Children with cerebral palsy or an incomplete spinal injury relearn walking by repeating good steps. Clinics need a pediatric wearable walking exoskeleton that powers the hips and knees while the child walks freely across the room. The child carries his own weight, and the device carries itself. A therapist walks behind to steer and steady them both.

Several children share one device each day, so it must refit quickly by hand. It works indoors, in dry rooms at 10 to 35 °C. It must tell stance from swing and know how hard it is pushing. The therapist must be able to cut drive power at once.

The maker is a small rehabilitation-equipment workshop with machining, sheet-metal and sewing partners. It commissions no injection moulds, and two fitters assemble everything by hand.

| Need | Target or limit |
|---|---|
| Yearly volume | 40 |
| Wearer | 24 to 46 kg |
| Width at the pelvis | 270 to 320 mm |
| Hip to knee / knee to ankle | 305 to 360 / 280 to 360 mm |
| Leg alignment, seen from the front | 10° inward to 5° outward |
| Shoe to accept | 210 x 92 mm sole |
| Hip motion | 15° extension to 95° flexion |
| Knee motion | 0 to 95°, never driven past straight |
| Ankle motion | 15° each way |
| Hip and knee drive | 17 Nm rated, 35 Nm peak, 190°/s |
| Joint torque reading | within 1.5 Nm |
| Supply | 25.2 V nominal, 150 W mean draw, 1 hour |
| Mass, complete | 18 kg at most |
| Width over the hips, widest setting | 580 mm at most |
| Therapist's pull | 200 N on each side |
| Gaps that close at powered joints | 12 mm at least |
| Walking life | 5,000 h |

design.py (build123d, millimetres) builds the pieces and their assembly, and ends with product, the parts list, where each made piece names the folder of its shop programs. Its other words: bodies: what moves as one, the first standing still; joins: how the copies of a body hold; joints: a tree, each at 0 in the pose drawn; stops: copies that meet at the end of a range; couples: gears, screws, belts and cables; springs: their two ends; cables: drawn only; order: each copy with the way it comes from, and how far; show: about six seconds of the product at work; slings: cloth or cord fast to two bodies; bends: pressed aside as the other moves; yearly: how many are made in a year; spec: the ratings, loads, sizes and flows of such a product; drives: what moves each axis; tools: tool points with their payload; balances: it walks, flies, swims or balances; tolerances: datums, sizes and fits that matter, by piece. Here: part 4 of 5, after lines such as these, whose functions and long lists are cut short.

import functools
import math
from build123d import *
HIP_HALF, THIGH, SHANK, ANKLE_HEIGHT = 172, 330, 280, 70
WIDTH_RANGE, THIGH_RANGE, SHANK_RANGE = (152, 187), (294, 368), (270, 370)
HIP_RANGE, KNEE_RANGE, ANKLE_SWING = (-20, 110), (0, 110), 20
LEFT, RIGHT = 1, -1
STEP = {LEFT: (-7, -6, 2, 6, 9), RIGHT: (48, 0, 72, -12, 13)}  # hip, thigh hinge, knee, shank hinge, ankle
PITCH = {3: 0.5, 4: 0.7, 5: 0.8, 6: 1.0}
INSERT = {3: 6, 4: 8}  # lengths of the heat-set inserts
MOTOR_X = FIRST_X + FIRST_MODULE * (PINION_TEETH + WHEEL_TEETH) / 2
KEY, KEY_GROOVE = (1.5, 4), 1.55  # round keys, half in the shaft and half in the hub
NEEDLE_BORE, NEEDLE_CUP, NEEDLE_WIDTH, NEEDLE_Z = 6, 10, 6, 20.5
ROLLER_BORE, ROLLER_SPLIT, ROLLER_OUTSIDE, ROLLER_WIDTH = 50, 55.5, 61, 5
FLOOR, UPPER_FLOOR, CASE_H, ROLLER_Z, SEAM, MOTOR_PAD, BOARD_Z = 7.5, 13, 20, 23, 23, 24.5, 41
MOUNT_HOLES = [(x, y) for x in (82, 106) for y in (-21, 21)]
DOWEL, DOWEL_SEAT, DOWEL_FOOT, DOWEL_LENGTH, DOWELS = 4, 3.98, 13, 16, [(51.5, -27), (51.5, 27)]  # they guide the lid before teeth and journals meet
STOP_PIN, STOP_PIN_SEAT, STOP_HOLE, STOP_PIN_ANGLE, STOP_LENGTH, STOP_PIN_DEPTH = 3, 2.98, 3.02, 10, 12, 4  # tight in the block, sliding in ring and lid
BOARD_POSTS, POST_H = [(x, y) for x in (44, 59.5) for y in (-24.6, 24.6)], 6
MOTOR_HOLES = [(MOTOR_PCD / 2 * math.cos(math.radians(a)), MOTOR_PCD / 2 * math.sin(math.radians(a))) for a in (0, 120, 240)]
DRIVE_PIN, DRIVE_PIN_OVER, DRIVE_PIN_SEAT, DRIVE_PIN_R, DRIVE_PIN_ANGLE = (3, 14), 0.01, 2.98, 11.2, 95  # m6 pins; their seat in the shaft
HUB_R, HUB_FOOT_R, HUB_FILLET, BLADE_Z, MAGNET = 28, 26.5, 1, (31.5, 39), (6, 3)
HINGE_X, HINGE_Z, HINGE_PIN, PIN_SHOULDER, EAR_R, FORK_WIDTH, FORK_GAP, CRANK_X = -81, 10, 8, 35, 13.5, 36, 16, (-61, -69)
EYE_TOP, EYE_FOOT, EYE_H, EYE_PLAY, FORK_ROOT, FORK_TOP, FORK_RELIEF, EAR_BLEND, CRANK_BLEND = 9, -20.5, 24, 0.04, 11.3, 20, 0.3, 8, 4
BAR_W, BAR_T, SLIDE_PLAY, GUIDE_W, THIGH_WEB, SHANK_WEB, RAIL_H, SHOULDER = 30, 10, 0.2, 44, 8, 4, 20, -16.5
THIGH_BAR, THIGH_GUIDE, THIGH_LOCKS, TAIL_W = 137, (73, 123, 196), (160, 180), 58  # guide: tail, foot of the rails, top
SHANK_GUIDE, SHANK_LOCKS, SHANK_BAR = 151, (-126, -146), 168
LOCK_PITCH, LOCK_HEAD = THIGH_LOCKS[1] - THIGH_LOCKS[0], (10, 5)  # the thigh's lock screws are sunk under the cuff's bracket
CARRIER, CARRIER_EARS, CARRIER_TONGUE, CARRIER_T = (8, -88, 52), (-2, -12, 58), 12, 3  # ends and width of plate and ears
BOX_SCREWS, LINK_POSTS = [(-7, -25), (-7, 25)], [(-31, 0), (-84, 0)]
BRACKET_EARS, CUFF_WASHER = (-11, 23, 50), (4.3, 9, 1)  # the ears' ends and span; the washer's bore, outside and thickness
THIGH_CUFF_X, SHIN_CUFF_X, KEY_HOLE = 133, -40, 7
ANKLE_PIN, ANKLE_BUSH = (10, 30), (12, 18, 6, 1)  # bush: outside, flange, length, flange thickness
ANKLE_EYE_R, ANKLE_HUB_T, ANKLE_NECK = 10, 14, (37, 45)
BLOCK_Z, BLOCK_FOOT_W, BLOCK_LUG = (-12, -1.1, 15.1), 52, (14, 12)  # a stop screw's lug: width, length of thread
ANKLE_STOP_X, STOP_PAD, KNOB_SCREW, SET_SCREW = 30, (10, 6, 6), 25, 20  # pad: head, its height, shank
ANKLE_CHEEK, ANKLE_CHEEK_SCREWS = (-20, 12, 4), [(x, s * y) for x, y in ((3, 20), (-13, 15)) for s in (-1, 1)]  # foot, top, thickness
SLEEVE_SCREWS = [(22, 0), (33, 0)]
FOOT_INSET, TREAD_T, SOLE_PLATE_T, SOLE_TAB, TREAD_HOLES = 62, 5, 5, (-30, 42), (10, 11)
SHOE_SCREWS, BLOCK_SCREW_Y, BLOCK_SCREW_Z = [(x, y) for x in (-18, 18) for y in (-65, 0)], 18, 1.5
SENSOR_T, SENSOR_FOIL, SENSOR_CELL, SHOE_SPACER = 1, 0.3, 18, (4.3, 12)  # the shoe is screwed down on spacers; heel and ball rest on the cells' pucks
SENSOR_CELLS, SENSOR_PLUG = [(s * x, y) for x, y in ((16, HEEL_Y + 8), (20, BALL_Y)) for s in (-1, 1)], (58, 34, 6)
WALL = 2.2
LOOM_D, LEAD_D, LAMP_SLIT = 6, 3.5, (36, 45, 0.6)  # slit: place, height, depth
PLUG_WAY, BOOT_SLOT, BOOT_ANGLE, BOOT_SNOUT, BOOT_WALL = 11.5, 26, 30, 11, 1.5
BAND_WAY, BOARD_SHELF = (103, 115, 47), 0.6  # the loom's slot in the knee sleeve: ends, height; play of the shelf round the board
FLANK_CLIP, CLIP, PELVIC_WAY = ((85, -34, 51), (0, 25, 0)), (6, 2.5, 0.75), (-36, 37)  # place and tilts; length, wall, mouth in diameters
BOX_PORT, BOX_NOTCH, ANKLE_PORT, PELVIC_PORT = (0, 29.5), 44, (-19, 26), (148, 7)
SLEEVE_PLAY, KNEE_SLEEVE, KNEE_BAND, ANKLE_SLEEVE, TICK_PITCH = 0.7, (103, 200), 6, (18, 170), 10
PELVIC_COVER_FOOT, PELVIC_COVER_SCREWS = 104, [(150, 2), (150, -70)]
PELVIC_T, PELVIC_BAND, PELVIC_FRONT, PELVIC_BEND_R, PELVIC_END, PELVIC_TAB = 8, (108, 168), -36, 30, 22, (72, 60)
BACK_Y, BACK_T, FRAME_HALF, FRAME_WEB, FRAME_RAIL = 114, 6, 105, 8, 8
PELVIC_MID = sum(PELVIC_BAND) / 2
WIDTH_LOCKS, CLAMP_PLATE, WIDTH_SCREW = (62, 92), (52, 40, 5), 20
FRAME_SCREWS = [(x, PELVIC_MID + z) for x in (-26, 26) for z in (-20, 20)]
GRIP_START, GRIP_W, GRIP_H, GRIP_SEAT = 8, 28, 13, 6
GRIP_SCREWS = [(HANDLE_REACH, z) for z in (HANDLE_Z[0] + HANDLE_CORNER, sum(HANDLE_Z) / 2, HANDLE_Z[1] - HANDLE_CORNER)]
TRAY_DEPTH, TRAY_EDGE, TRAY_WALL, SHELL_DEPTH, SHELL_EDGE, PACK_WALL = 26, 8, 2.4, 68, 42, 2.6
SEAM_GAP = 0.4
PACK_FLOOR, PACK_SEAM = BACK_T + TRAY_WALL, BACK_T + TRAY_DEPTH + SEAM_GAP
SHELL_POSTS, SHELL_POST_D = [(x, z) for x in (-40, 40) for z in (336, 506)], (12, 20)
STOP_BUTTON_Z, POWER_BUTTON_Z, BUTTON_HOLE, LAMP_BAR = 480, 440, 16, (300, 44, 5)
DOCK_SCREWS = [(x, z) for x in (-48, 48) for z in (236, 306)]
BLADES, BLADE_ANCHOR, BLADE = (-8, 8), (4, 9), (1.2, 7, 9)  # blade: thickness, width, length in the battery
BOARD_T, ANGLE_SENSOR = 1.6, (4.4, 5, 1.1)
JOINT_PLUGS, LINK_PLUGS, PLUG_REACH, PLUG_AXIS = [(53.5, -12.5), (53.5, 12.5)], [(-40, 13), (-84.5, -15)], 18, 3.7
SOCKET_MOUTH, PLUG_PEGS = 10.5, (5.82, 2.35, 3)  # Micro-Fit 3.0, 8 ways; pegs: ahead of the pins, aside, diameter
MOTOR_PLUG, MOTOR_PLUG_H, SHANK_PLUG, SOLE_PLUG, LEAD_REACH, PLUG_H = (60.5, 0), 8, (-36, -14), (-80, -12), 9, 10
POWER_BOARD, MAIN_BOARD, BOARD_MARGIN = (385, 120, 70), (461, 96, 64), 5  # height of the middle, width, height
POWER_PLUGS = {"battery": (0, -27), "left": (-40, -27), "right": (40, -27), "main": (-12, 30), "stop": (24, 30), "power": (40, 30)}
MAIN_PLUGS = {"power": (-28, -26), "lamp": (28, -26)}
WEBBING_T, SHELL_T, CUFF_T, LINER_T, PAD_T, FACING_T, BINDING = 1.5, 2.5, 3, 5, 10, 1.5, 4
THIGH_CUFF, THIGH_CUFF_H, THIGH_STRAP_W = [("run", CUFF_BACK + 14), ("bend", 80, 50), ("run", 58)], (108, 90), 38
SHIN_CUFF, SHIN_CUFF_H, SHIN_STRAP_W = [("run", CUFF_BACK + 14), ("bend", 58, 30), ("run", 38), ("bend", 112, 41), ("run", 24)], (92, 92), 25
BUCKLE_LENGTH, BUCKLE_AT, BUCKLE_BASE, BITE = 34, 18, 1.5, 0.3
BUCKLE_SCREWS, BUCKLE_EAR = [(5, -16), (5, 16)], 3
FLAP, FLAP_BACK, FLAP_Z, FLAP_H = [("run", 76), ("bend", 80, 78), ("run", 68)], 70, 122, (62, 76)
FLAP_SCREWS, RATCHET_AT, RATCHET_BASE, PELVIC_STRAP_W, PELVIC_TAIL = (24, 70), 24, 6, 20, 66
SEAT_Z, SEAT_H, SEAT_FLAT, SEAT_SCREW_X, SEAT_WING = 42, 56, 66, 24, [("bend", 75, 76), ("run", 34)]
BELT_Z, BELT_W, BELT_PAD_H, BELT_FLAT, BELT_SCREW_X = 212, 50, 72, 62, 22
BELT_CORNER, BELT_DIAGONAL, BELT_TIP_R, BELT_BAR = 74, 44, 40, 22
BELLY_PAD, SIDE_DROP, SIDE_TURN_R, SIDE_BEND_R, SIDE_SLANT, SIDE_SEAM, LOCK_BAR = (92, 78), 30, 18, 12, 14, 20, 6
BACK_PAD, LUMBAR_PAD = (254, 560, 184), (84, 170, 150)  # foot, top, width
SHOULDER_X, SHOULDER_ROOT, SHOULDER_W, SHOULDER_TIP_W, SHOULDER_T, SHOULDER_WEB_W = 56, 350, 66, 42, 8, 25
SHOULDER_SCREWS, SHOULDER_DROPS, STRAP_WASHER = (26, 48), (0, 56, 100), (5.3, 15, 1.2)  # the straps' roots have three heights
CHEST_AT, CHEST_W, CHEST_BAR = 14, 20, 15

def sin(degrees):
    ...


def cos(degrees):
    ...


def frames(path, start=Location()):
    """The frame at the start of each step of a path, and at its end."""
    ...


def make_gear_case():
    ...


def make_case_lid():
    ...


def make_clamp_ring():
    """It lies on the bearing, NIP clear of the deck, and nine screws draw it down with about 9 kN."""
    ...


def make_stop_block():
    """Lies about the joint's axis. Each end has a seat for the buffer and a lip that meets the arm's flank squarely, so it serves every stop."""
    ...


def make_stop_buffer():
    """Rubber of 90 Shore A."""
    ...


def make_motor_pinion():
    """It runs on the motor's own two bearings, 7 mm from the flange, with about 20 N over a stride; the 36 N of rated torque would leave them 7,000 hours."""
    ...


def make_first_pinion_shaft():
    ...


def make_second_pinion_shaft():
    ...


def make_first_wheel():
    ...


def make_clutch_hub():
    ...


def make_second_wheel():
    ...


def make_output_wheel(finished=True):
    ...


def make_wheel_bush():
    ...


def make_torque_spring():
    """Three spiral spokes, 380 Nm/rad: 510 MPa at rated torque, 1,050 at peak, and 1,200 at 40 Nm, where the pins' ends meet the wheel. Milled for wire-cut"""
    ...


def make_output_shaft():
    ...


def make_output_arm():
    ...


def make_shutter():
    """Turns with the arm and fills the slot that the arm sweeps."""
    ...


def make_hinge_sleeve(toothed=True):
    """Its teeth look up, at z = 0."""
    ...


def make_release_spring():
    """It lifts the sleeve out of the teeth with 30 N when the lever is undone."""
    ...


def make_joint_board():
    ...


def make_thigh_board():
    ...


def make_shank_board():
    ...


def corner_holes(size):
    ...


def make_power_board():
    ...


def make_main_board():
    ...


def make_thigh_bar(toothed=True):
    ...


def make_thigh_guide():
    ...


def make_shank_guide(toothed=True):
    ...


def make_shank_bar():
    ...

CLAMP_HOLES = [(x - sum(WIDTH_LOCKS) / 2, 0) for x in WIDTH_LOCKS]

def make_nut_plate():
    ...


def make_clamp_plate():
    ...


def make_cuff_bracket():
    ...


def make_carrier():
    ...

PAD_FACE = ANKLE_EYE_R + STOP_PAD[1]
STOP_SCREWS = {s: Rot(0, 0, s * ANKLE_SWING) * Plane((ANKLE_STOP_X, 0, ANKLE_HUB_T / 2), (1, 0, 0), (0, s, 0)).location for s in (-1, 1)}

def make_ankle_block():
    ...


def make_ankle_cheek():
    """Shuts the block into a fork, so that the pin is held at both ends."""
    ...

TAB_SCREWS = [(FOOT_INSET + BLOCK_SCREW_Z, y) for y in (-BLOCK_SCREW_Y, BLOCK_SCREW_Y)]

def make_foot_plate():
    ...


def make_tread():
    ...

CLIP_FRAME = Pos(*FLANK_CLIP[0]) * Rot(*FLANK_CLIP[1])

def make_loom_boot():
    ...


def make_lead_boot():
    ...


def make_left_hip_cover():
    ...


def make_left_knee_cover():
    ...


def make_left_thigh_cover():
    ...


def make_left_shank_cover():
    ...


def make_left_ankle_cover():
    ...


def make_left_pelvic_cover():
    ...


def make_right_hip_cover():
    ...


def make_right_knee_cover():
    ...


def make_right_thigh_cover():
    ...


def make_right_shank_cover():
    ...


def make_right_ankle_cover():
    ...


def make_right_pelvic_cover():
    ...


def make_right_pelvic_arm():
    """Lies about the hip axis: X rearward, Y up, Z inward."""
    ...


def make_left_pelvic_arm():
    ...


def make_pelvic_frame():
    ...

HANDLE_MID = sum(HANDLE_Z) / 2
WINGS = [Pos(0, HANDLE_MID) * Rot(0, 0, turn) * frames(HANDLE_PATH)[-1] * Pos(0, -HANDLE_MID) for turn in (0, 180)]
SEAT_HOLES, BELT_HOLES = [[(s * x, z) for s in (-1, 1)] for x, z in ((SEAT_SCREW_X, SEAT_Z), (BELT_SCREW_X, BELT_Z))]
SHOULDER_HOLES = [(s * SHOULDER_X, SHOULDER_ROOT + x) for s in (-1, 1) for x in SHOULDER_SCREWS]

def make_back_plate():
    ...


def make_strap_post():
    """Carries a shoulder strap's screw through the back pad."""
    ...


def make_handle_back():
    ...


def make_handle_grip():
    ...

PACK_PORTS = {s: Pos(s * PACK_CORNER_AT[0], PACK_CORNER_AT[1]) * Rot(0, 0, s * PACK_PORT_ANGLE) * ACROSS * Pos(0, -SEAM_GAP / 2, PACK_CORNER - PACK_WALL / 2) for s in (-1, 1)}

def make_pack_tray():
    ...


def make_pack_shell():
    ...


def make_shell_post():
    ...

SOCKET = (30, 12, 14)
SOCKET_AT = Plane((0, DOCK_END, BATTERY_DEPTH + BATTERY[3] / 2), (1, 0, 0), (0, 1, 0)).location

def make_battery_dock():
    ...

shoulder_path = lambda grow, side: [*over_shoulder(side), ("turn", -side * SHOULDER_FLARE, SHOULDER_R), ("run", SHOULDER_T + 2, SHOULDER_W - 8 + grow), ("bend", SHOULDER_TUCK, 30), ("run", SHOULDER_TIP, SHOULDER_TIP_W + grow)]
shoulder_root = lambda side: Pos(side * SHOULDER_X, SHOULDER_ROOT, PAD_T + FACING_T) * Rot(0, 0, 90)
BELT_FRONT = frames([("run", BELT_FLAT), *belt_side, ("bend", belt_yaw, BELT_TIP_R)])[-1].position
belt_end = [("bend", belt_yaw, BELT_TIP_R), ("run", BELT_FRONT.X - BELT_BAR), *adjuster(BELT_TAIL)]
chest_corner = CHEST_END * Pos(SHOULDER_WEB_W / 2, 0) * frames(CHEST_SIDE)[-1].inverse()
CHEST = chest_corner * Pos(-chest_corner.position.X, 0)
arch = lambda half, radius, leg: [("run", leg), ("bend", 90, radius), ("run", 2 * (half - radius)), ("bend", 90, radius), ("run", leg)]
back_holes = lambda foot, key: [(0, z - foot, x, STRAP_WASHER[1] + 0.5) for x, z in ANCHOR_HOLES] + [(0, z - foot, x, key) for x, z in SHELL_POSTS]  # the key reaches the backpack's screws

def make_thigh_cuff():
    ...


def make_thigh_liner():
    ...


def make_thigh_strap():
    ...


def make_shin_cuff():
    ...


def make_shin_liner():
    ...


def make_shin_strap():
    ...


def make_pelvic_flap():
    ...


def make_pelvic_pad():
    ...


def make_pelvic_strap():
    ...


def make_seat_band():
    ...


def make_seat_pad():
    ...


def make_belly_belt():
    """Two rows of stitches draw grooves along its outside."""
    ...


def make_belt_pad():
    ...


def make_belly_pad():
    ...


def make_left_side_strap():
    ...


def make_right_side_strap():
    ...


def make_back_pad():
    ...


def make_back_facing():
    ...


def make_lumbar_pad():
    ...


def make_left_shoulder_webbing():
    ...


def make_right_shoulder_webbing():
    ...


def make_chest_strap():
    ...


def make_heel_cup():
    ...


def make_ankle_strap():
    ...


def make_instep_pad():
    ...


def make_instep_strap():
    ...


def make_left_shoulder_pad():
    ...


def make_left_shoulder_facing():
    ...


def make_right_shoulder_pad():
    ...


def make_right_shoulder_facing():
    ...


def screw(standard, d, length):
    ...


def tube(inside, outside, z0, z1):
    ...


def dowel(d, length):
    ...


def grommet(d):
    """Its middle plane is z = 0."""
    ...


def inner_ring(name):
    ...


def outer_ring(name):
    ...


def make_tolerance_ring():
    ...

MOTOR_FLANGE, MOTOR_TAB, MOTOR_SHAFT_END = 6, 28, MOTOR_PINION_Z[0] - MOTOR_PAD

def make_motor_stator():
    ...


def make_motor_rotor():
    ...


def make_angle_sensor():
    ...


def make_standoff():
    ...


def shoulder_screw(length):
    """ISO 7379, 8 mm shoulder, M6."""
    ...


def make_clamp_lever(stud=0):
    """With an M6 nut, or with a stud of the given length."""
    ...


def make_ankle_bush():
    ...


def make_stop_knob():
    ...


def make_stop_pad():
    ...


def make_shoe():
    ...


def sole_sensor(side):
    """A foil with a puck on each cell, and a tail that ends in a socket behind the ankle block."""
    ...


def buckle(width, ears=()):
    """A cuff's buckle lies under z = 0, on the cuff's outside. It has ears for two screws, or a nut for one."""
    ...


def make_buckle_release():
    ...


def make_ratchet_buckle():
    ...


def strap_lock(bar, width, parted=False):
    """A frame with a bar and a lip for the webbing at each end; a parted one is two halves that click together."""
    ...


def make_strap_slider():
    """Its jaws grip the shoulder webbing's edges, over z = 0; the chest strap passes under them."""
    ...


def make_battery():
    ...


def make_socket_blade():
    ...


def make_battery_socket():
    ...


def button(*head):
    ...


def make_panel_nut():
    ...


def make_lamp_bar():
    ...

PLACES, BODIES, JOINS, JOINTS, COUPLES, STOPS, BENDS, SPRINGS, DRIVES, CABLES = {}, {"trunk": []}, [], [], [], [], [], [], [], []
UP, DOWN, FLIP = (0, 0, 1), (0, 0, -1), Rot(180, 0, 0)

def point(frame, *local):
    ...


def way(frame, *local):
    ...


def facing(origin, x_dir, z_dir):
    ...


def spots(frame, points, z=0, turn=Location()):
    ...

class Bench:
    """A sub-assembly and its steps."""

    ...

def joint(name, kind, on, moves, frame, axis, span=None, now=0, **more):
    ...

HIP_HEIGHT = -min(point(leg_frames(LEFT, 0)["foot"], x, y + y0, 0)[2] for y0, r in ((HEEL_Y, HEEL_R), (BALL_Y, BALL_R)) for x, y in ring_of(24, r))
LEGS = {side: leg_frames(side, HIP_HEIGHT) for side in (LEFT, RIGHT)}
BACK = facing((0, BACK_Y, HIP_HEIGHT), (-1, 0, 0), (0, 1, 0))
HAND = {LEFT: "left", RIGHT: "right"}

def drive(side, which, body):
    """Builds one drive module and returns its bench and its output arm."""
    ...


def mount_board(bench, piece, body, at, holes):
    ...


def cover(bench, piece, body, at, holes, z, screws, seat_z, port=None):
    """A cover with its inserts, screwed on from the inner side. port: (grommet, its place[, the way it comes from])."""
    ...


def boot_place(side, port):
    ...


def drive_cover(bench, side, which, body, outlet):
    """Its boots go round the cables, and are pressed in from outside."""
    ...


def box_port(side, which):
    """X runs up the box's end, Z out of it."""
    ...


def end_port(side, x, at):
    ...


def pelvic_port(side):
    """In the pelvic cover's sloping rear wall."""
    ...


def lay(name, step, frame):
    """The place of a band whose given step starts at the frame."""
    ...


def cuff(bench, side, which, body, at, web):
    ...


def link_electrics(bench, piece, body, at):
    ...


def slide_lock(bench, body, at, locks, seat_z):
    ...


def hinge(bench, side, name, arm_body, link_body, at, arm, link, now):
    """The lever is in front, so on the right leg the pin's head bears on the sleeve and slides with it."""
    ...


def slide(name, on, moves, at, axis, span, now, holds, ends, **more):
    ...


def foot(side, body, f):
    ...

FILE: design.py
def leg(main, side):
    f, hand = LEGS[side], HAND[side]
    title = hand.capitalize()
    pelvis, thigh, knee, shank, ankle, foot_body = (f"{hand} {part}" for part in ("pelvic arm", "upper thigh", "lower thigh", "upper shank", "lower shank", "foot"))

    hip_bench, hip_arm = drive(side, "hip", pelvis)
    main.take(hip_bench, f["hip"])
    main.put("Countersunk screw M5x20", pelvis, spots(f["hip"], MOUNT_HOLES, -PELVIC_T, FLIP), travel=30)
    drive_cover(main, side, "hip", pelvis, "Loom boot")
    cover(main, f"{title} pelvic cover", pelvis, f["hip"], [(x, side * y) for x, y in PELVIC_COVER_SCREWS], 0, "Countersunk screw M3x14", -PELVIC_T, ("Loom grommet", pelvic_port(side)))

    bench, knee_arm = drive(side, "knee", knee)
    bench.put("Thigh guide", knee, f["knee"], DOWN)
    bench.put("Countersunk screw M5x20", knee, spots(f["knee"], MOUNT_HOLES, -THIGH_WEB, FLIP), travel=25)
    thigh_bar = bench.put("Thigh bar", thigh, f["thigh"], (1, 0, 0), 100)
    nut, screws = slide_lock(bench, knee, f["knee"], THIGH_LOCKS, LOCK_HEAD[1] - THIGH_WEB)
    slide(f"{hand} thigh length", thigh, knee, f["thigh"], (-1, 0, 0), THIGH_RANGE, THIGH, [nut, thigh_bar], screws[::-1], lifted=True)
    link_electrics(bench, "Thigh board", thigh, f["thigh"])
    drive_cover(bench, side, "knee", knee, "Lead boot")
    cover(bench, f"{title} thigh cover", thigh, f["thigh"], BOX_SCREWS, EYE_H + CARRIER_T, "Button screw M3x8", EYE_H, ("Loom grommet", box_port(side, "thigh"), (-1, 0, 0)))
    cuff(bench, side, "thigh", knee, f["knee"] * Pos(THIGH_CUFF_X, 0), THIGH_WEB)
    main.take(bench, f["thigh"], (-1, 0, 0), 40)
    hinge(main, side, f"{hand} thigh hinge", f"{hand} hip arm", thigh, f["hip arm"], hip_arm, thigh_bar, STEP[side][1])

    bench = Bench(f"{hand} shank")
    shank_bar = bench.put("Shank bar", ankle, f["ankle"])
    for place in (f["ankle"] * Pos(0, 0, ANKLE_HUB_T), f["ankle"] * FLIP):
        bench.put("Ankle bush", ankle, place, travel=10, join=(shank_bar, "press"))
    pads = {s: bench.put("Stop pad", ankle, f["ankle"] * facing((ANKLE_STOP_X, s * ANKLE_EYE_R, ANKLE_HUB_T / 2), (1, 0, 0), (0, s, 0)), travel=10, join=(shank_bar, "press")) for s in (-1, 1)}
    shank_guide = bench.put("Shank guide", shank, f["shank"], DOWN)
    nut, screws = slide_lock(bench, shank, f["shank"], SHANK_LOCKS, -SHANK_WEB)
    slide(f"{hand} shank length", shank, ankle, f["shank"], (-1, 0, 0), SHANK_RANGE, SHANK, [nut, shank_bar], screws[::-1], lifted=True)
    link_electrics(bench, "Shank board", shank, f["shank"])
    cover(bench, f"{title} ankle cover", ankle, f["ankle"], SLEEVE_SCREWS, ANKLE_HUB_T, "Countersunk screw M3x20", 0, ("Lead grommet", end_port(side, ANKLE_SLEEVE[0] + WALL / 2, ANKLE_PORT)))
    cover(bench, f"{title} shank cover", shank, f["shank"], BOX_SCREWS, EYE_H + CARRIER_T, "Button screw M3x8", EYE_H, ("Lead grommet", box_port(side, "shank"), (-1, 0, 0)))
    cuff(bench, side, "shin", shank, f["shank"] * Pos(SHIN_CUFF_X, 0), SHANK_WEB)
    block_bench = Bench(f"{hand} ankle block")
    block = block_bench.put("Ankle block", foot_body, f["block"])
    block_bench.put("Ankle pin", foot_body, f["block"] * Pos(0, 0, BLOCK_Z[0]), join=(block, "press"))
    bench.take(block_bench, f["block"], DOWN, 40)
    bench.put("Ankle cheek", foot_body, f["block"] * Pos(0, 0, BLOCK_Z[2]), travel=3.5)
    bench.put("Countersunk screw M4x12", foot_body, spots(f["block"], ANKLE_CHEEK_SCREWS, BLOCK_Z[2] + ANKLE_CHEEK[2]), travel=25)
    ends = [[bench.put(piece, foot_body, f["block"] * STOP_SCREWS[s] * Pos(0, 0, PAD_FACE + length), travel=30), pads[s]] for piece, s, length in ((f"Set screw M6x{SET_SCREW}", -side, SET_SCREW), ("Stop knob", side, KNOB_SCREW))]
    bench.take(foot(side, foot_body, f), f["foot"], DOWN, 110)
    bench.put("Button screw M5x16", foot_body, spots(f["foot"], [(side * x, y) for x, y in TAB_SCREWS], TREAD_T, FLIP), travel=20)
    joint(f"{hand} ankle", "hinge", ankle, foot_body, f["ankle"], (0, 0, -side), (-ANKLE_SWING, ANKLE_SWING), STEP[side][4], holds_by="load", lifted=True)
    STOPS.extend({"joint": f"{hand} ankle", "at": end, "between": pair} for end, pair in zip(JOINTS[-1]["range"], ends))
    main.take(bench, f["shank"], (-1, 0, 0), 40)
    hinge(main, side, f"{hand} shank hinge", f"{hand} knee arm", shank, f["knee arm"], knee_arm, shank_guide, STEP[side][3])


def pelvis(main):
    main.put("Back plate", "trunk", BACK)
    main.put("Pelvic frame", "trunk", BACK * Pos(0, 0, BACK_T))
    main.put("Countersunk screw M6x12", "trunk", spots(BACK, FRAME_SCREWS, 0, FLIP), travel=20)
    for side, hand in HAND.items():
        at = facing((side * HIP_HALF, 0, HIP_HEIGHT), (0, 1, 0), (-side, 0, 0))
        arm = main.put(f"{hand.capitalize()} pelvic arm", f"{hand} pelvic arm", at, DOWN, 100)
        clamp = BACK * Pos(-side * sum(WIDTH_LOCKS) / 2, PELVIC_MID, BACK_T + FRAME_WEB + PELVIC_T)
        clamp_plate = main.put("Clamp plate", "trunk", clamp)
        screws = [main.put("Width lever", "trunk", clamp * Pos(-side * x, y, CLAMP_PLATE[2]) * Rot(0, 0, -90)) for x, y in CLAMP_HOLES]  # the handles hang down, clear of the backpack and the looms
        slide(f"{hand} pelvic width", "trunk", f"{hand} pelvic arm", at, DOWN, WIDTH_RANGE, HIP_HALF, [clamp_plate, arm], screws[::-1])


def backpack(main):
    floor, top = BACK * Pos(0, 0, PACK_FLOOR), BACK * Pos(0, 0, PACK_SEAM + SHELL_DEPTH)
    main.put("Pack tray", "trunk", BACK * Pos(0, 0, PACK_SEAM - SEAM_GAP) * Rot(0, 180, 0), DOWN)
    main.put("Loom grommet", "trunk", [BACK * Pos(0, 0, PACK_SEAM) * port for port in PACK_PORTS.values()], (0, 1, 0), 20)
    for piece, size in (("Power board", POWER_BOARD), ("Main board", MAIN_BOARD)):
        mount_board(main, piece, "trunk", floor * Pos(0, size[0]), corner_holes(size))
    bench = Bench("battery dock")
    dock = bench.put("Battery dock", "trunk", BACK)
    bench.put("Insert M4", "trunk", spots(floor, DOCK_SCREWS, 0, FLIP), travel=15, join=(dock, "press"))
    socket = bench.unit(["Battery socket", "Socket blade"], ["trunk", "trunk"], BACK * SOCKET_AT, travel=30, others=[BACK * SOCKET_AT * Pos(x, 0) for x in BLADES])
    JOINS.append([socket[0], dock, "glue"])
    main.take(bench, BACK)
    main.put("Countersunk screw M4x16", "trunk", spots(BACK, DOCK_SCREWS, 0, FLIP), travel=25)
    bench = Bench("backpack shell")
    shell = bench.put("Pack shell", "trunk", BACK * Pos(0, 0, PACK_SEAM))
    for piece, z in (("Stop button", STOP_BUTTON_Z), ("Power button", POWER_BUTTON_Z)):
        bench.put(piece, "trunk", top * Pos(0, z))
        bench.put("Panel nut", "trunk", top * Pos(0, z, -PACK_WALL - 3), DOWN, 70)
    bench.put("Lamp bar", "trunk", top * Pos(0, LAMP_BAR[0], -PACK_WALL) * Rot(0, 0, 90), DOWN, 70, (shell, "glue"))
    for place in spots(floor, SHELL_POSTS):
        post = bench.put("Shell post", "trunk", place, DOWN, 70, (shell, "glue"))
        bench.put("Insert M4", "trunk", place * FLIP, travel=15, join=(post, "press"))
    main.take(bench, BACK, travel=100)
    main.put("Countersunk screw M4x16", "trunk", spots(BACK, SHELL_POSTS, 0, FLIP), travel=25)
    for k, wing in enumerate(WINGS):
        parting, bench = BACK * wing * Pos(0, 0, BACK_T / 2), Bench(f"handle grip {k + 1}")
        front = parting * Pos(0, HANDLE_MID) * FLIP * Pos(0, -HANDLE_MID)
        grip = bench.put("Handle grip", "trunk", front)
        bench.put("Insert M4", "trunk", spots(front, GRIP_SCREWS, BACK_T / 2, FLIP), travel=15, join=(grip, "press"))
        main.take(bench, front, travel=20)
        main.put("Handle back", "trunk", parting, travel=8)
        main.put("Cap screw M4x16", "trunk", spots(parting, GRIP_SCREWS, GRIP_H - GRIP_SEAT), travel=25)
    return dock


def anchor(main, screws, places):
    main.put("Strap washer", "trunk", places, travel=15)
    main.put(screws, "trunk", [place * Pos(0, 0, STRAP_WASHER[2]) for place in places], travel=25)


def harness(main):
    face, back_plate = BACK * Rot(0, 180, 0), "Back plate-1"  # X to the left, Y up, Z forward
    upright = lambda x, z, forward=0: face * Pos(x, z, forward) * Rot(0, 0, 90)
    seat_at = face * Pos(-SEAT_FLAT, SEAT_Z)
    seat_band = main.put("Seat band", "trunk", lay("seat_band", 2, seat_at), (-cos(15), 0, sin(15)), 40)
    main.put("Button screw M4x8", "trunk", spots(face, SEAT_HOLES, SHELL_T), travel=20)
    main.put("Seat pad", "trunk", lay("seat_pad", 2, seat_at), (-cos(15), 0, sin(15)), 40, (seat_band, "glue"))
    main.put("Lumbar pad", "trunk", upright(0, LUMBAR_PAD[0]), join=(back_plate, "glue"))
    back_pad = main.put("Back pad", "trunk", upright(0, BACK_PAD[0]), join=(back_plate, "glue"))
    main.put("Back facing", "trunk", upright(0, BACK_PAD[0] + BINDING), join=(back_pad, "glue"))
    main.put("Strap post", "trunk", spots(face, SHOULDER_HOLES), travel=20)

    belt_at = face * Pos(-BELT_FLAT, BELT_Z)
    belt = main.put("Belly belt", "trunk", lay("belly_belt", len(belt_end) + 4, belt_at), in_place="threaded")
    anchor(main, "Button screw M5x8", spots(face, BELT_HOLES, WEBBING_T))
    main.put("Belt pad", "trunk", lay("belt_pad", 4, belt_at), (0, 1, 0), 62, (belt, "glue"))
    front = face * Pos(0, BELT_Z, BELT_FRONT.Z) * Rot(0, 180, 0)
    main.put("Belt buckle", "trunk", front, DOWN, 30, (belt, "clamp"))
    main.put("Belly pad", "trunk", front * Pos(-BELLY_PAD[0] / 2, 0), travel=20, join=(belt, "glue"))  # on one end of the belt only

    webbings = {}
    for side, hand in HAND.items():
        bench, at, title = Bench(f"{hand} shoulder strap"), face * shoulder_root(side), hand.capitalize()
        shoulder_pad = bench.put(f"{title} shoulder pad", "trunk", at)
        skin = bench.put(f"{title} shoulder facing", "trunk", at, join=(shoulder_pad, "glue"), in_place="threaded")  # facing and webbing are laid on flat and curved with the pad
        webbings[side] = bench.put(f"{title} shoulder webbing", "trunk", at, join=(skin, "sew"), in_place="threaded")
        main.take(bench, at, (1, 0, 0), 260)
    anchor(main, "Button screw M5x20", spots(face, SHOULDER_HOLES, PAD_T + FACING_T + WEBBING_T))
    sliders = {}
    for side, hand in HAND.items():
        steps = frames(shoulder_path(0, side), face * shoulder_root(side))
        lock = main.put("Ladder lock", "trunk", steps[-1], DOWN, 20, (webbings[side], "clamp"))
        strap = main.put(f"{hand.capitalize()} side strap", "trunk", lay(f"{hand}_side_strap", 4, steps[-1] * Pos(LOCK_BAR, 0)), join=(lock, "clamp"), in_place="threaded")
        JOINS.append([strap, belt, "sew"])
        sliders[side] = main.put("Strap slider", "trunk", steps[4] * Pos(CHEST_AT, 0), DOWN, 20, (webbings[side], "clamp"))
    straps = [main.put("Chest strap", "trunk", lay("chest_strap", 5, face * CHEST * Rot(0, 0, 90 - 90 * side) * CHEST.inverse() * chest_corner), join=(sliders[side], "clamp"), in_place="threaded") for side in HAND]
    main.put("Chest buckle", "trunk", face * CHEST, DOWN, 20, (straps, "clamp"))

    ratchets, ends = [], {}
    for side, hand in HAND.items():
        body, bench = f"{hand} pelvic arm", Bench(f"{hand} pelvic flap")
        at = facing((side * (HIP_HALF - PELVIC_T), FLAP_BACK, HIP_HEIGHT + FLAP_Z), (0, -1, 0), (-side, 0, 0))
        ends[side] = frames(FLAP, at)[2]
        flap = bench.put("Pelvic flap", body, at)
        ratchets.append(bench.put("Ratchet buckle", body, ends[side], DOWN, 30))
        bench.put("Button screw M4x8", body, ends[side] * Pos(RATCHET_AT - 10, 0, SHELL_T), travel=15)
        bench.put("Pelvic pad", body, at * Pos(-BINDING, 0), (-1, 0, 1), 100, (flap, "glue"))
        main.take(bench, at, (1, 0, 0.2), 200)
        main.put("Button screw M4x10", body, spots(at, [(x, 0) for x in FLAP_SCREWS], SHELL_T), travel=25)
    main.put("Pelvic strap", "left pelvic arm", ends[LEFT] * Pos(RATCHET_AT, 0), join=(ratchets, "clamp"), in_place="threaded")


def cable(d, *through):
    """through: (body, frame, point, direction), the last two in the frame."""
    CABLES.append({"d": d, "finish": "black rubber", "through": [[body, point(frame, *p), way(frame, *v)] for body, frame, p, v in through]})


def on_board(size, place, plug=PLUG_H):
    """The top of a mated plug."""
    return place[0], size[0] + place[1], PACK_FLOOR + POST_H + BOARD_T + plug


# Stations of the cables in a left drive's frame: from the clip to the inlet's boot, and from there round the controller to the front plug
INLET = [((72.5, -35, 57), (-0.9, 0, 0.3))], [((21.5, -23.5, 48.5), (-0.9, -0.1, 0.1)), ((5.5, -18, 48.5), (-0.7, 0.7, 0)), ((3, 6, 49), (0.6, 0.9, 0)), ((19, 14.5, 49), (1, 0, -0.1))]
# The slack of the loops: about 130 mm at each hip and 85 mm at each knee keep three diameters of bend radius over the whole range
LOOPS = {
    ("hip", LEFT): [((-18, -25, 71.5), (-0.3, -0.8, 0.3)), ((-26.5, -44.5, 65), (-0.4, -0.5, -0.8)), ((-34, -44, 47), (-0.4, 0.6, -0.9)), ((-43.5, -18, 43.5), (-0.3, 0.7, 0.6)), ((-51.5, -10.5, 51), (-1, 0.4, 0.6))],
    ("hip", RIGHT): [((-24.5, -20.5, 66.5), (-1, -0.3, 0.4)), ((-46.5, -13.5, 69.5), (-0.6, 0.8, 0)), ((-49, 9.5, 67), (0.4, 0.8, 0)), ((-37.5, 29, 61.5), (0.2, 0.9, -0.3))],
    ("knee", LEFT): [((-19.5, -24, 64.5), (-0.7, -0.7, 0)), ((-36.5, -30, 58), (-0.8, 0.3, -0.5)), ((-47, -14.5, 51.5), (-0.4, 0.9, -0.1))],
    ("knee", RIGHT): [((-22, -17.5, 66), (-0.8, -0.5, 0.2)), ((-31, -34.5, 67), (0.1, -1, -0.1)), ((-24, -53.5, 63), (0.4, -0.9, -0.3))],
}
BOX_WAY = {LEFT: ((-5, 5, 44), (-0.5, 0.7, -0.5)), RIGHT: ((-4.5, 8, 44), (-0.8, 0.4, -0.5))}  # in the thigh's frame, from the grommet to the board


def looms(side):
    f, hand = LEGS[side], HAND[side]
    pelvic, thigh, knee, shank = (f"{hand} {part}" for part in ("pelvic arm", "upper thigh", "lower thigh", "upper shank"))
    fixed = lambda body, frame, *stations: [(body, frame, *station) for station in stations]
    on = lambda body, frame, *stations: fixed(body, frame, *[((x, side * y, z), (u, side * v, w)) for (x, y, z), (u, v, w) in stations])
    down, up, joint_top, link_top = (-1, 0, 0), (1, 0, 0), BOARD_Z + BOARD_T, EYE_H + CARRIER_T + POST_H + BOARD_T
    plug = lambda at, top, mouth, heading: [((at[0] + mouth * reach, at[1], top + PLUG_AXIS), heading) for reach in (SOCKET_MOUTH, PLUG_REACH)[:: mouth * heading[0]]]  # straight through a mated plug
    rear, front = plug(JOINT_PLUGS[0], joint_top, -1, down), plug(JOINT_PLUGS[1], joint_top, -1, up)
    inlet_plug, outlet_plug = plug(LINK_PLUGS[0], link_top, 1, down), plug(LINK_PLUGS[1], link_top, 1, up)
    shank_plug, sole_plug = [(x + LEAD_REACH, y, link_top + 2.5) for x, y in (SHANK_PLUG, SOLE_PLUG)]
    boot_way = lambda port, outward: [(point(boot_place(LEFT, port), s * outward * BOOT_SNOUT, 0, 0), way(boot_place(LEFT, port), outward, 0, 0)) for s in (-1, 1)]
    flank = [(FLANK_CLIP[0], way(CLIP_FRAME, *down)), *INLET[0], *boot_way("in", -1), *INLET[1], *front]
    way_out = [*rear, *boot_way("out", 1)]
    box_way = lambda which: (point(box_port(LEFT, which), 0, 0, 0), way(box_port(LEFT, which), *DOWN))
    port, inlet = BACK * Pos(0, 0, PACK_SEAM) * PACK_PORTS[-side], f["hip"] * pelvic_port(side)
    pack = [*[("trunk", BACK, on_board(POWER_BOARD, POWER_PLUGS[hand], h), UP) for h in (PLUG_H, PLUG_REACH)], ("trunk", BACK, (-side * 54, 336, 56), (-side * 0.6, -1, 0)), ("trunk", BACK, (-side * 70, 250, 34), (0, -1, 0)), ("trunk", port, (0, 0, 0), UP), ("trunk", BACK, (-side * 128, PELVIC_MID, 42), (-side, 0, -0.1))]
    cable(LOOM_D, *pack, (pelvic, inlet, (0, 0, 0), DOWN), *on(pelvic, f["hip"], ((138, -72, 11), (-0.7, 1, 0.5)), ((PELVIC_COVER_FOOT, *PELVIC_WAY), (-1, 0.1, 0.7)), *flank))
    cable(LOOM_D, *on(pelvic, f["hip"], *way_out, *LOOPS["hip", side]), *on(thigh, f["thigh"], box_way("thigh")), *fixed(thigh, f["thigh"], BOX_WAY[side], *inlet_plug))
    thigh_loop = fixed(thigh, f["thigh"], *outlet_plug, ((-50, -15, 38.5), up), ((-31, 1.5, 47.5), (0, 1, 0.56)), ((-50, 18, 57), down))  # it rolls out as the thigh is lengthened
    cable(LOOM_D, *thigh_loop, *fixed(knee, f["knee"], ((179, 18, 57), down)), *on(knee, f["knee"], ((BAND_WAY[1] - 3, -29.5, BAND_WAY[2]), (-1, -0.45, -0.15)), *flank))
    cable(LEAD_D, *on(knee, f["knee"], *way_out, *LOOPS["knee", side]), *on(shank, f["shank"], box_way("shank")), *fixed(shank, f["shank"], (shank_plug, down)))
    shank_loop = fixed(shank, f["shank"], (sole_plug, up), ((-44, -10, 45), up), ((-29, -9, 46), up), ((-15, 4, 49), (0, 1, 0.2)), ((-29, 17, 51), down))
    ankle_way = [*fixed(f"{hand} lower shank", f["ankle"], ((110, 17, 48), down)), *on(f"{hand} lower shank", f["ankle"], ((48, ANKLE_PORT[0], 30), (-1, -0.1, -0.2)), ((ANKLE_SLEEVE[0] + WALL / 2, *ANKLE_PORT), down))]
    x, y, height = SENSOR_PLUG
    cable(LEAD_D, *shank_loop, *ankle_way, *on(f"{hand} foot", f["block"], ((-8, -42, 24), (-0.6, -0.6, -0.3)), ((-28, -44, 6), (-0.8, 0.3, -0.6))), (f"{hand} foot", f["foot"], (side * x, y, TREAD_T + SOLE_PLATE_T + height), DOWN))
    for body, frame in ((pelvic, f["hip"]), (knee, f["knee"])):  # the motor's flat lead goes round the board's end
        cable(3, *on(body, frame, ((MOTOR_X - MOTOR_TAB + 2, 10, MOTOR_PAD + MOTOR_FLANGE - 1), (0.4, 1, 0.1)), ((68, 19, 38.5), (0.1, 0.3, 1)), ((67.5, 18.5, 52.5), (-0.1, -0.4, 0.9)), ((63.5, 8, 60), (-0.4, -0.9, -0.1)), ((*MOTOR_PLUG, joint_top + MOTOR_PLUG_H), DOWN)))


MAIN = Bench()
pelvis(MAIN)
DOCK = backpack(MAIN)
for side in HAND:
    leg(MAIN, side)
harness(MAIN)
MAIN.put("Battery", "trunk", BACK, (0, -1, 0), 150, (DOCK, "snap"))

# Supply and signals
#   25.2 V (29.4 V charged), 30 A fused: battery, socket, power board.
#   Drive rail, a 10 A fuse for each leg: two relays in series on the power board, each fed through its own contact of the stop button and enabled by the main board;
#     loom (two 0.75 mm2 cores and two contacts a pole; 6.4 A rated, 14 A for a second), hip joint board, thigh board, knee joint board.
#     The main board switches a PTC in to charge the rail before the relays shut, and reads the rail and the point between the relays to find a welded contact.
#     A suppressor diode takes what the motors feed back once they are open.
#     On each joint board the logic rail holds a relay open while the drive rail stands above 20 V. When either goes, the bridge shuts off and the relay shorts the motor's windings.
#     At full joint speed a motor feeds back 19 V, so with its bridge off it can't hold the relay open. A bridge that still brakes can pump the rail above 20 V:
#     when the main board sees the point between the two stop relays go dead, it therefore has every joint board shut its bridge and drop its relay at once.
#   Logic rail, 2 A fused: power button; main board, and through the looms every joint, thigh and shank board. Each makes its own 5 V and 3.3 V, from up to 60 V.
#   Each motor, 3.2 A rated and 7 A peak, and its Hall sensors: the bridge on its joint board, by the motor's lead.
#   Each absolute sensor: on its joint board. Each sole's four sensors: the shank board, by the sole's lead.
#     Torque is the spring's twist, this sensor less the motor's encoder: 0.15 Nm a count. An unloaded sweep each way maps the sensor's error and the 0.8 Nm of tooth play,
#     and sets the zero again after the clutch has slipped. The controller brakes a joint from 5 degrees inside its range.
#   CAN runs from the main board through the power board along both looms; below the knee a thin lead carries only CAN and the logic rail.
#   Stop and power buttons: power board. Lamp bar: main board.
for side in HAND:
    looms(side)
SHELL_INSIDE = PACK_SEAM + SHELL_DEPTH - 34
for d, a, b, heading in (
    *((4, point(SOCKET_AT, x, 0, SOCKET[2] + 6), on_board(POWER_BOARD, (math.copysign(3.6, x), POWER_PLUGS["battery"][1])), ((0, 1, 0), (0, 0.3, -1))) for x in BLADES),
    (4, on_board(POWER_BOARD, POWER_PLUGS["main"]), on_board(MAIN_BOARD, MAIN_PLUGS["power"]), ((-0.5, 0.6, 1), (-0.5, 0.6, -1))),
    (4, (0, STOP_BUTTON_Z, SHELL_INSIDE), on_board(POWER_BOARD, POWER_PLUGS["stop"]), ((0.5, -0.3, -1), (0, -1, -0.6))),
    (3, (0, POWER_BUTTON_Z, SHELL_INSIDE), on_board(POWER_BOARD, POWER_PLUGS["power"]), ((0.5, 0, -1), (0, -0.3, -1))),
    (3, (0, LAMP_BAR[0] + 29, PACK_SEAM + SHELL_DEPTH - 5), on_board(MAIN_BOARD, MAIN_PLUGS["lamp"]), ((0, 1, -0.2), (0, 0.5, -1))),
):
    cable(d, ("trunk", BACK, a, heading[0]), ("trunk", BACK, b, heading[1]))


def copies(name, piece):
    return [place * piece for place in PLACES[name]]


if __name__ == "__main__":
    assembly = Compound(children=[
        *copies("Back plate", make_back_plate()),  # Back plate
        *copies("Pelvic frame", make_pelvic_frame()),  # Pelvic frame
        *copies("Countersunk screw M6x12", screw("ISO10642", 6, 12)),  # Countersunk screw M6x12
        *copies("Left pelvic arm", make_left_pelvic_arm()),  # Left pelvic arm
        *copies("Clamp plate", make_clamp_plate()),  # Clamp plate
        *copies("Width lever", make_clamp_lever(WIDTH_SCREW)),  # Width lever
        *copies("Right pelvic arm", make_right_pelvic_arm()),  # Right pelvic arm
        *copies("Pack tray", make_pack_tray()),  # Pack tray
        *copies("Loom grommet", grommet(LOOM_D)),  # Loom grommet
        *copies("Standoff", make_standoff()),  # Standoff
        *copies("Power board", make_power_board()),  # Power board
        *copies("Button screw M3x6", screw("ISO7380", 3, 6)),  # Button screw M3x6
        *copies("Main board", make_main_board()),  # Main board
        *copies("Battery dock", make_battery_dock()),  # Battery dock
        *copies("Insert M4", tube(4, 5, -INSERT[4], 0)),  # Insert M4
        *copies("Battery socket", make_battery_socket()),  # Battery socket
        *copies("Socket blade", make_socket_blade()),  # Socket blade
        *copies("Countersunk screw M4x16", screw("ISO10642", 4, 16)),  # Countersunk screw M4x16
        *copies("Pack shell", make_pack_shell()),  # Pack shell
        *copies("Stop button", button((11, 0), (11, 3), (7, 4), (7, 11), (15, 12), (15, 17), (10, 20))),  # Stop button
        *copies("Panel nut", make_panel_nut()),  # Panel nut
        *copies("Power button", button((9.5, 0), (9.5, 1), (8.5, 2))),  # Power button
        *copies("Lamp bar", make_lamp_bar()),  # Lamp bar
        *copies("Shell post", make_shell_post()),  # Shell post
        *copies("Handle grip", make_handle_grip()),  # Handle grip
        *copies("Handle back", make_handle_back()),  # Handle back
        *copies("Cap screw M4x16", screw("ISO4762", 4, 16)),  # Cap screw M4x16
        *copies("Gear case", make_gear_case()),  # Gear case
        *copies("Bearing 6800 outer ring", outer_ring("6800")),  # Bearing 6800 outer ring
        *copies("Bearing 6800 inner ring", inner_ring("6800")),  # Bearing 6800 inner ring
        *copies("Bearing 626 outer ring", outer_ring("626")),  # Bearing 626 outer ring
        *copies("Bearing 626 inner ring", inner_ring("626")),  # Bearing 626 inner ring
        *copies("Bearing 695 outer ring", outer_ring("695")),  # Bearing 695 outer ring
        *copies("Bearing 695 inner ring", inner_ring("695")),  # Bearing 695 inner ring
        *copies("Bearing 684 outer ring", outer_ring("684")),  # Bearing 684 outer ring
        *copies("Bearing 684 inner ring", inner_ring("684")),  # Bearing 684 inner ring
        *copies("Lid dowel", dowel(DOWEL, DOWEL_LENGTH)),  # Lid dowel
        *copies("Second pinion shaft", make_second_pinion_shaft()),  # Second pinion shaft
        *copies("Second wheel", make_second_wheel()),  # Second wheel
        *copies("Round key", dowel(*KEY)),  # Round key
        *copies("First pinion shaft", make_first_pinion_shaft()),  # First pinion shaft
        *copies("First wheel", make_first_wheel()),  # First wheel
        *copies("Clutch hub", make_clutch_hub()),  # Clutch hub
        *copies("Tolerance ring", make_tolerance_ring()),  # Tolerance ring
        *copies("Output wheel", make_output_wheel()),  # Output wheel
        *copies("Wheel bush", make_wheel_bush()),  # Wheel bush
        *copies("Drive pin", dowel(DRIVE_PIN[0] + DRIVE_PIN_OVER, DRIVE_PIN[1])),  # Drive pin
        *copies("Torque spring", make_torque_spring()),  # Torque spring
        *copies("Output shaft", make_output_shaft()),  # Output shaft
        *copies("Case lid", make_case_lid()),  # Case lid
        *copies("Needle bearing", tube(NEEDLE_BORE + 0.03, NEEDLE_CUP, 0, NEEDLE_WIDTH)),  # Needle bearing
        *copies("Crossed roller outer ring", tube(ROLLER_SPLIT + 0.2, ROLLER_OUTSIDE, 0, ROLLER_WIDTH)),  # Crossed roller outer ring
        *copies("Crossed roller inner ring", tube(ROLLER_BORE, ROLLER_SPLIT - 0.2, 0, ROLLER_WIDTH)),  # Crossed roller inner ring
        *copies("Clamp ring", make_clamp_ring()),  # Clamp ring
        *copies("Countersunk screw M3x8", screw("ISO10642", 3, 8)),  # Countersunk screw M3x8
        *copies("Motor stator", make_motor_stator()),  # Motor stator
        *copies("Motor rotor", make_motor_rotor()),  # Motor rotor
        *copies("Motor pinion", make_motor_pinion()),  # Motor pinion
        *copies("Countersunk screw M3x10", screw("ISO10642", 3, 10)),  # Countersunk screw M3x10
        *copies("Stop block", make_stop_block()),  # Stop block
        *copies("Stop buffer", make_stop_buffer()),  # Stop buffer
        *copies("Stop pin", dowel(STOP_PIN, STOP_LENGTH)),  # Stop pin
        *copies("Countersunk screw M3x16", screw("ISO10642", 3, 16)),  # Countersunk screw M3x16
        *copies("Output arm", make_output_arm()),  # Output arm
        *copies("Countersunk screw M4x14", screw("ISO10642", 4, 14)),  # Countersunk screw M4x14
        *copies("Shutter", make_shutter()),  # Shutter
        *copies("Encoder magnet", tube(0, MAGNET[0], 0, MAGNET[1])),  # Encoder magnet
        *copies("Joint board", make_joint_board()),  # Joint board
        *copies("Angle sensor", make_angle_sensor()),  # Angle sensor
        *copies("Countersunk screw M5x20", screw("ISO10642", 5, 20)),  # Countersunk screw M5x20
        *copies("Left hip cover", make_left_hip_cover()),  # Left hip cover
        *copies("Loom boot", make_loom_boot()),  # Loom boot
        *copies("Lead boot", make_lead_boot()),  # Lead boot
        *copies("Insert M3", tube(3, 4, -INSERT[3], 0)),  # Insert M3
        *copies("Cap screw M3x25", screw("ISO4762", 3, 25)),  # Cap screw M3x25
        *copies("Left pelvic cover", make_left_pelvic_cover()),  # Left pelvic cover
        *copies("Countersunk screw M3x14", screw("ISO10642", 3, 14)),  # Countersunk screw M3x14
        *copies("Thigh guide", make_thigh_guide()),  # Thigh guide
        *copies("Button screw M5x16", screw("ISO7380", 5, 16)),  # Button screw M5x16
        *copies("Thigh bar", make_thigh_bar()),  # Thigh bar
        *copies("Nut plate", make_nut_plate()),  # Nut plate
        *copies("Cap screw M5x20", screw("ISO4762", 5, 20)),  # Cap screw M5x20
        *copies("Carrier", make_carrier()),  # Carrier
        *copies("Button screw M3x8", screw("ISO7380", 3, 8)),  # Button screw M3x8
        *copies("Thigh board", make_thigh_board()),  # Thigh board
        *copies("Left knee cover", make_left_knee_cover()),  # Left knee cover
        *copies("Left thigh cover", make_left_thigh_cover()),  # Left thigh cover
        *copies("Cuff bracket", make_cuff_bracket()),  # Cuff bracket
        *copies("Thigh cuff", make_thigh_cuff()),  # Thigh cuff
        *copies("Thigh buckle", buckle(THIGH_STRAP_W, BUCKLE_SCREWS)),  # Thigh buckle
        *copies("Thigh buckle release", make_buckle_release()),  # Thigh buckle release
        *copies("Button screw M4x8", screw("ISO7380", 4, 8)),  # Button screw M4x8
        *copies("Thigh liner", make_thigh_liner()),  # Thigh liner
        *copies("Thigh strap", make_thigh_strap()),  # Thigh strap

        *copies("Lock washer", tube(*CUFF_WASHER[:2], 0, CUFF_WASHER[2])),  # Lock washer
        *copies("Button screw M4x10", screw("ISO7380", 4, 10)),  # Button screw M4x10
        *copies("Hinge sleeve", make_hinge_sleeve()),  # Hinge sleeve
        *copies("Release spring", make_release_spring()),  # Release spring
        *copies("Hinge pin", shoulder_screw(PIN_SHOULDER)),  # Hinge pin
        *copies("Clamp lever", make_clamp_lever()),  # Clamp lever
        *copies("Shank bar", make_shank_bar()),  # Shank bar
        *copies("Ankle bush", make_ankle_bush()),  # Ankle bush
        *copies("Stop pad", make_stop_pad()),  # Stop pad
        *copies("Shank guide", make_shank_guide()),  # Shank guide
        *copies("Shank board", make_shank_board()),  # Shank board
        *copies("Left ankle cover", make_left_ankle_cover()),  # Left ankle cover
        *copies("Countersunk screw M3x20", screw("ISO10642", 3, 20)),  # Countersunk screw M3x20
        *copies("Lead grommet", grommet(LEAD_D)),  # Lead grommet
        *copies("Left shank cover", make_left_shank_cover()),  # Left shank cover
        *copies("Shin cuff", make_shin_cuff()),  # Shin cuff
        *copies("Shin buckle", buckle(SHIN_STRAP_W)),  # Shin buckle
        *copies("Shin buckle release", make_buckle_release()),  # Shin buckle release
        *copies("Shin liner", make_shin_liner()),  # Shin liner
        *copies("Shin strap", make_shin_strap()),  # Shin strap
        *copies("Ankle block", make_ankle_block()),  # Ankle block
        *copies("Ankle pin", dowel(*ANKLE_PIN)),  # Ankle pin
        *copies("Ankle cheek", make_ankle_cheek()),  # Ankle cheek
        *copies("Countersunk screw M4x12", screw("ISO10642", 4, 12)),  # Countersunk screw M4x12
        *copies("Set screw M6x20", screw("ISO4026", 6, SET_SCREW)),  # Set screw M6x20
        *copies("Stop knob", make_stop_knob()),  # Stop knob
        *copies("Foot plate", make_foot_plate()),  # Foot plate
        *copies("Left sole sensor", sole_sensor(LEFT)),  # Left sole sensor
        *copies("Right sole sensor", sole_sensor(RIGHT)),  # Right sole sensor
        *copies("Shoe spacer", tube(*SHOE_SPACER, 0, SENSOR_T)),  # Shoe spacer
        *copies("Shoe", make_shoe()),  # Shoe
        *copies("Heel cup", make_heel_cup()),  # Heel cup
        *copies("Instep pad", make_instep_pad()),  # Instep pad
        *copies("Instep strap", make_instep_strap()),  # Instep strap
        *copies("Ankle strap", make_ankle_strap()),  # Ankle strap
        *copies("Tread", make_tread()),  # Tread
        *copies("Button screw M4x12", screw("ISO7380", 4, 12)),  # Button screw M4x12
        *copies("Right hip cover", make_right_hip_cover()),  # Right hip cover
        *copies("Right pelvic cover", make_right_pelvic_cover()),  # Right pelvic cover
        *copies("Right knee cover", make_right_knee_cover()),  # Right knee cover
        *copies("Right thigh cover", make_right_thigh_cover()),  # Right thigh cover
        *copies("Right ankle cover", make_right_ankle_cover()),  # Right ankle cover
        *copies("Right shank cover", make_right_shank_cover()),  # Right shank cover
        *copies("Seat band", make_seat_band()),  # Seat band
        *copies("Seat pad", make_seat_pad()),  # Seat pad
        *copies("Lumbar pad", make_lumbar_pad()),  # Lumbar pad
        *copies("Back pad", make_back_pad()),  # Back pad
        *copies("Back facing", make_back_facing()),  # Back facing
        *copies("Strap post", make_strap_post()),  # Strap post
        *copies("Belly belt", make_belly_belt()),  # Belly belt
        *copies("Strap washer", tube(*STRAP_WASHER[:2], 0, STRAP_WASHER[2])),  # Strap washer
        *copies("Button screw M5x8", screw("ISO7380", 5, 8)),  # Button screw M5x8
        *copies("Belt pad", make_belt_pad()),  # Belt pad
        *copies("Belt buckle", strap_lock(BELT_BAR, BELT_W, parted=True)),  # Belt buckle
        *copies("Belly pad", make_belly_pad()),  # Belly pad
        *copies("Ladder lock", strap_lock(LOCK_BAR, SHOULDER_WEB_W)),  # Ladder lock
        *copies("Left side strap", make_left_side_strap()),  # Left side strap
        *copies("Right side strap", make_right_side_strap()),  # Right side strap
        *copies("Left shoulder pad", make_left_shoulder_pad()),  # Left shoulder pad
        *copies("Left shoulder facing", make_left_shoulder_facing()),  # Left shoulder facing
        *copies("Left shoulder webbing", make_left_shoulder_webbing()),  # Left shoulder webbing
        *copies("Right shoulder pad", make_right_shoulder_pad()),  # Right shoulder pad
        *copies("Right shoulder facing", make_right_shoulder_facing()),  # Right shoulder facing
        *copies("Right shoulder webbing", make_right_shoulder_webbing()),  # Right shoulder webbing
        *copies("Button screw M5x20", screw("ISO7380", 5, 20)),  # Button screw M5x20
        *copies("Chest buckle", strap_lock(CHEST_BAR, CHEST_W, parted=True)),  # Chest buckle
        *copies("Chest strap", make_chest_strap()),  # Chest strap
        *copies("Strap slider", make_strap_slider()),  # Strap slider
        *copies("Pelvic flap", make_pelvic_flap()),  # Pelvic flap
        *copies("Ratchet buckle", make_ratchet_buckle()),  # Ratchet buckle
        *copies("Pelvic pad", make_pelvic_pad()),  # Pelvic pad
        *copies("Pelvic strap", make_pelvic_strap()),  # Pelvic strap
        *copies("Battery", make_battery()),  # Battery
    ])


def made(material, finish, *names, **more):
    return {name: {"folder": name.lower().replace(" ", "_"), "material": material, "finish": finish, **more} for name in names}


def both(*names):
    return [f"{hand} {name}" for name in names for hand in ("Left", "Right")]


def thread(male, d, pitch, z0, z1, at=(0, 0)):
    return {"male": male, "d": d, "pitch": pitch, "from": [*at, z0], "to": [*at, z1]}


SCREW_KINDS = {"Cap": "ISO4762", "Button": "ISO7380", "Countersunk": "ISO10642", "Set": "ISO4026"}
MOTOR = "flat brushless motor 45 mm 70 W 24 V with Hall sensors and encoder"
ROLLER = f"crossed roller bearing {ROLLER_BORE} x {ROLLER_OUTSIDE} x {ROLLER_WIDTH}"
THIGH_BUCKLE, SHIN_BUCKLE = f"cam buckle for {THIGH_STRAP_W} mm webbing, with two ears", f"cam buckle for {SHIN_STRAP_W} mm webbing, with M4 brass nut"
PIECES = {
    **made("aluminium 7075-T6", "#565b62 anodised", "Gear case", "Case lid"),
    **made("aluminium 7075-T6", "#2a2b2d anodised", "Output arm", "Shank guide", "Shank bar", "Ankle block", "Ankle cheek", "Foot plate"),
    **made("aluminium 7075-T6", "#6f685c anodised", "Thigh bar", "Thigh guide"),
    **made("aluminium 6061-T6", "aluminium", "Cuff bracket", "Strap post"),
    **made("aluminium 6061-T6", "#2a2b2d anodised", "Pelvic frame"),
    **made("aluminium 5052-H32", "#4a4a48 anodised", *both("pelvic arm")),
    **made("aluminium 5052-H32", "#2a2b2d anodised", "Back plate", "Carrier"),
    **made("case-hardening steel 16MnCr5", "steel", "Motor pinion", "First wheel", "Clutch hub", "First pinion shaft", "Second wheel", "Second pinion shaft", "Output wheel"),
    **made("alloy steel 42CrMo4", "steel", "Torque spring", "Output shaft"),
    **made("alloy steel 42CrMo4", "blackened steel", "Clamp ring", "Stop block"),
    **made("stainless steel 420", "stainless steel", "Hinge sleeve"),
    **made("phosphor bronze", "bronze", "Wheel bush"),
    **made("stainless steel 304", "stainless steel", "Release spring", "Nut plate", "Clamp plate"),
    **made("FR4", "green plastic", "Joint board", "Thigh board", "Shank board", "Power board", "Main board"),
    **made("PA12", "white paint", *both("hip cover", "knee cover", "thigh cover", "shank cover", "ankle cover", "pelvic cover"), "Handle back", "Shutter"),
    **made("PA12", "black paint", "Handle grip"),
    **made("PA12", "white plastic", "Battery dock", "Shell post"),
    **made("ABS", "white plastic", "Pack shell"),
    **made("ABS", "#606368 plastic", "Pack tray"),
    **made("aluminium 6061-T6", "#38312a anodised", "Thigh cuff", "Shin cuff"),
    **made("ABS", "#26282b plastic", "Pelvic flap", "Seat band"),
    **made("rubber", "#e4e4e6 rubber", "Tread"),
    **made("rubber NBR", "black rubber", "Stop buffer"),
    **made("rubber EPDM", "black rubber", "Loom boot", "Lead boot"),
    **made("foam", "black foam", "Thigh liner", "Shin liner", "Pelvic pad", "Seat pad", "Back pad", "Lumbar pad", "Belt pad", "Belly pad", *both("shoulder pad")),
    **made("fabric", "black fabric", "Heel cup", "Instep pad"),  # spacer knit
    **made("leather", "#2c2e31 leather", "Back facing", *both("shoulder facing")),
    **made("fabric", "black fabric", "Thigh strap", "Shin strap", "Belly belt", *both("side strap", "shoulder webbing"), "Chest strap", "Pelvic strap", "Ankle strap", "Instep strap"),
    **{name: {"bought": f"{SCREW_KINDS[name.split()[0]]} {name.split()[-1]}"} for name in PLACES if " screw M" in name},
    **{f"Bearing {size} {ring} ring": {"bought": f"BEARING {size}"} for size in ("684", "695", "626", "6800") for ring in ("inner", "outer")},  # shielded, clearance C3
    "Tolerance ring": {"bought": "torque-limiting tolerance ring 16 x 17.5 x 3, slips at 1.6 Nm", "material": "stainless spring steel 301", "finish": "stainless steel", "grams": 0.3},
    "Needle bearing": {"bought": "drawn cup needle bearing HK0606 6 x 10 x 6", "material": "bearing steel 100Cr6", "finish": "steel", "grams": 1.5},
    **{f"Insert M{size}": {"bought": f"INSERT M{size}x{length}"} for size, length in INSERT.items()},
    "Lid dowel": {"bought": f"ISO2338 {DOWEL}x{DOWEL_LENGTH}"},
    **{name: {"bought": f"hardened dowel pin ISO 8734 {d} x {length}", "material": "bearing steel 100Cr6", "finish": "steel", "grams": grams} for name, (d, length), grams in (("Stop pin", (STOP_PIN, STOP_LENGTH), 0.7), ("Drive pin", DRIVE_PIN, 0.8), ("Ankle pin", ANKLE_PIN, 18))},
    "Stop pad": {"bought": "hardened rest button DIN 6321 form A 10 x 6", "material": "tool steel O1", "finish": "blackened steel", "grams": 5},
    "Shoe spacer": {"bought": "large washer ISO 7093 for M4", "material": "stainless steel 304", "finish": "stainless steel", "grams": 0.8},
    "Round key": {"bought": "ISO2338 1.5x4"},
    "Strap washer": {"bought": "large washer ISO 7093 for M5", "material": "stainless steel 304", "finish": "stainless steel", "grams": 1.5},
    "Lock washer": {"bought": "conical locking washer DIN 6796 for M4", "material": "stainless spring steel 301", "finish": "stainless steel", "grams": 0.4},
    "Loom grommet": {"bought": "slit rubber grommet for 6 mm cable, 9 mm hole", "material": "rubber", "finish": "black rubber", "grams": 0.6},
    "Lead grommet": {"bought": "slit rubber grommet for 3.5 mm cable, 6.5 mm hole", "material": "rubber", "finish": "black rubber", "grams": 0.4},
    "Encoder magnet": {"bought": "MAGNET 6x3"},  # magnetised across its diameter
    "Crossed roller outer ring": {"bought": ROLLER, "material": "steel", "finish": "steel", "grams": 17},
    "Crossed roller inner ring": {"bought": ROLLER, "material": "steel", "finish": "steel", "grams": 15},
    "Motor stator": {"bought": MOTOR, "material": "steel", "finish": "aluminium", "grams": 88, "threads": [thread(False, 3, PITCH[3], 0, 5.5, p) for p in MOTOR_HOLES]},
    "Motor rotor": {"bought": MOTOR, "material": "steel", "finish": "steel", "grams": 52},
    "Standoff": {"bought": f"hexagon standoff M3 x {POST_H}, male and female", "material": "brass", "finish": "brass", "grams": 1.3, "threads": [thread(True, 3, PITCH[3], 0, -6), thread(False, 3, PITCH[3], POST_H, 1)]},
    "Hinge pin": {"bought": f"shoulder screw ISO 7379 8 x {PIN_SHOULDER} M6", "material": "steel", "finish": "steel", "grams": 21, "threads": [thread(True, 6, PITCH[6], -PIN_SHOULDER, -PIN_SHOULDER - 11)]},
    "Clamp lever": {"bought": "adjustable clamping lever 40, M6 female", "material": "zinc", "finish": "black paint", "grams": 28, "threads": [thread(False, 6, PITCH[6], 0, 12)]},
    "Width lever": {"bought": f"adjustable clamping lever 40, M6 x {WIDTH_SCREW} male", "material": "zinc", "finish": "black paint", "grams": 32, "threads": [thread(True, 6, PITCH[6], 0, -WIDTH_SCREW)]},
    "Ankle bush": {"bought": "flanged steel-backed PTFE plain bush 10 x 12 x 7", "material": "steel", "finish": "steel", "grams": 2.5},
    "Stop knob": {"bought": f"knurled thumb screw M6 x {KNOB_SCREW} with hardened tip and locking patch", "material": "steel", "finish": "#e0281e plastic", "grams": 10, "threads": [thread(True, 6, PITCH[6], 0, -KNOB_SCREW)]},
    "Shoe": {"bought": "child's orthopaedic shoe 210 with four T-nuts", "material": "leather", "finish": "white plastic", "grams": 210, "threads": [thread(False, 4, PITCH[4], 0, 8, p) for p in SHOE_SCREWS]},
    **{name: {"bought": f"{name.lower()} with four force-sensitive resistors, load pucks and socket", "material": "PET", "finish": "white plastic", "grams": 10} for name in both("sole sensor")},
    "Thigh buckle": {"bought": THIGH_BUCKLE, "material": "acetal (POM)", "finish": "black plastic", "grams": 12},
    "Shin buckle": {"bought": SHIN_BUCKLE, "material": "acetal (POM)", "finish": "black plastic", "grams": 12, "threads": [thread(False, 4, PITCH[4], 0, -7, (BUCKLE_AT - 10, 0))]},
    **{f"{title} buckle release": {"bought": unit, "material": "acetal (POM)", "finish": "#e0281e plastic", "grams": 3} for title, unit in (("Thigh", THIGH_BUCKLE), ("Shin", SHIN_BUCKLE))},
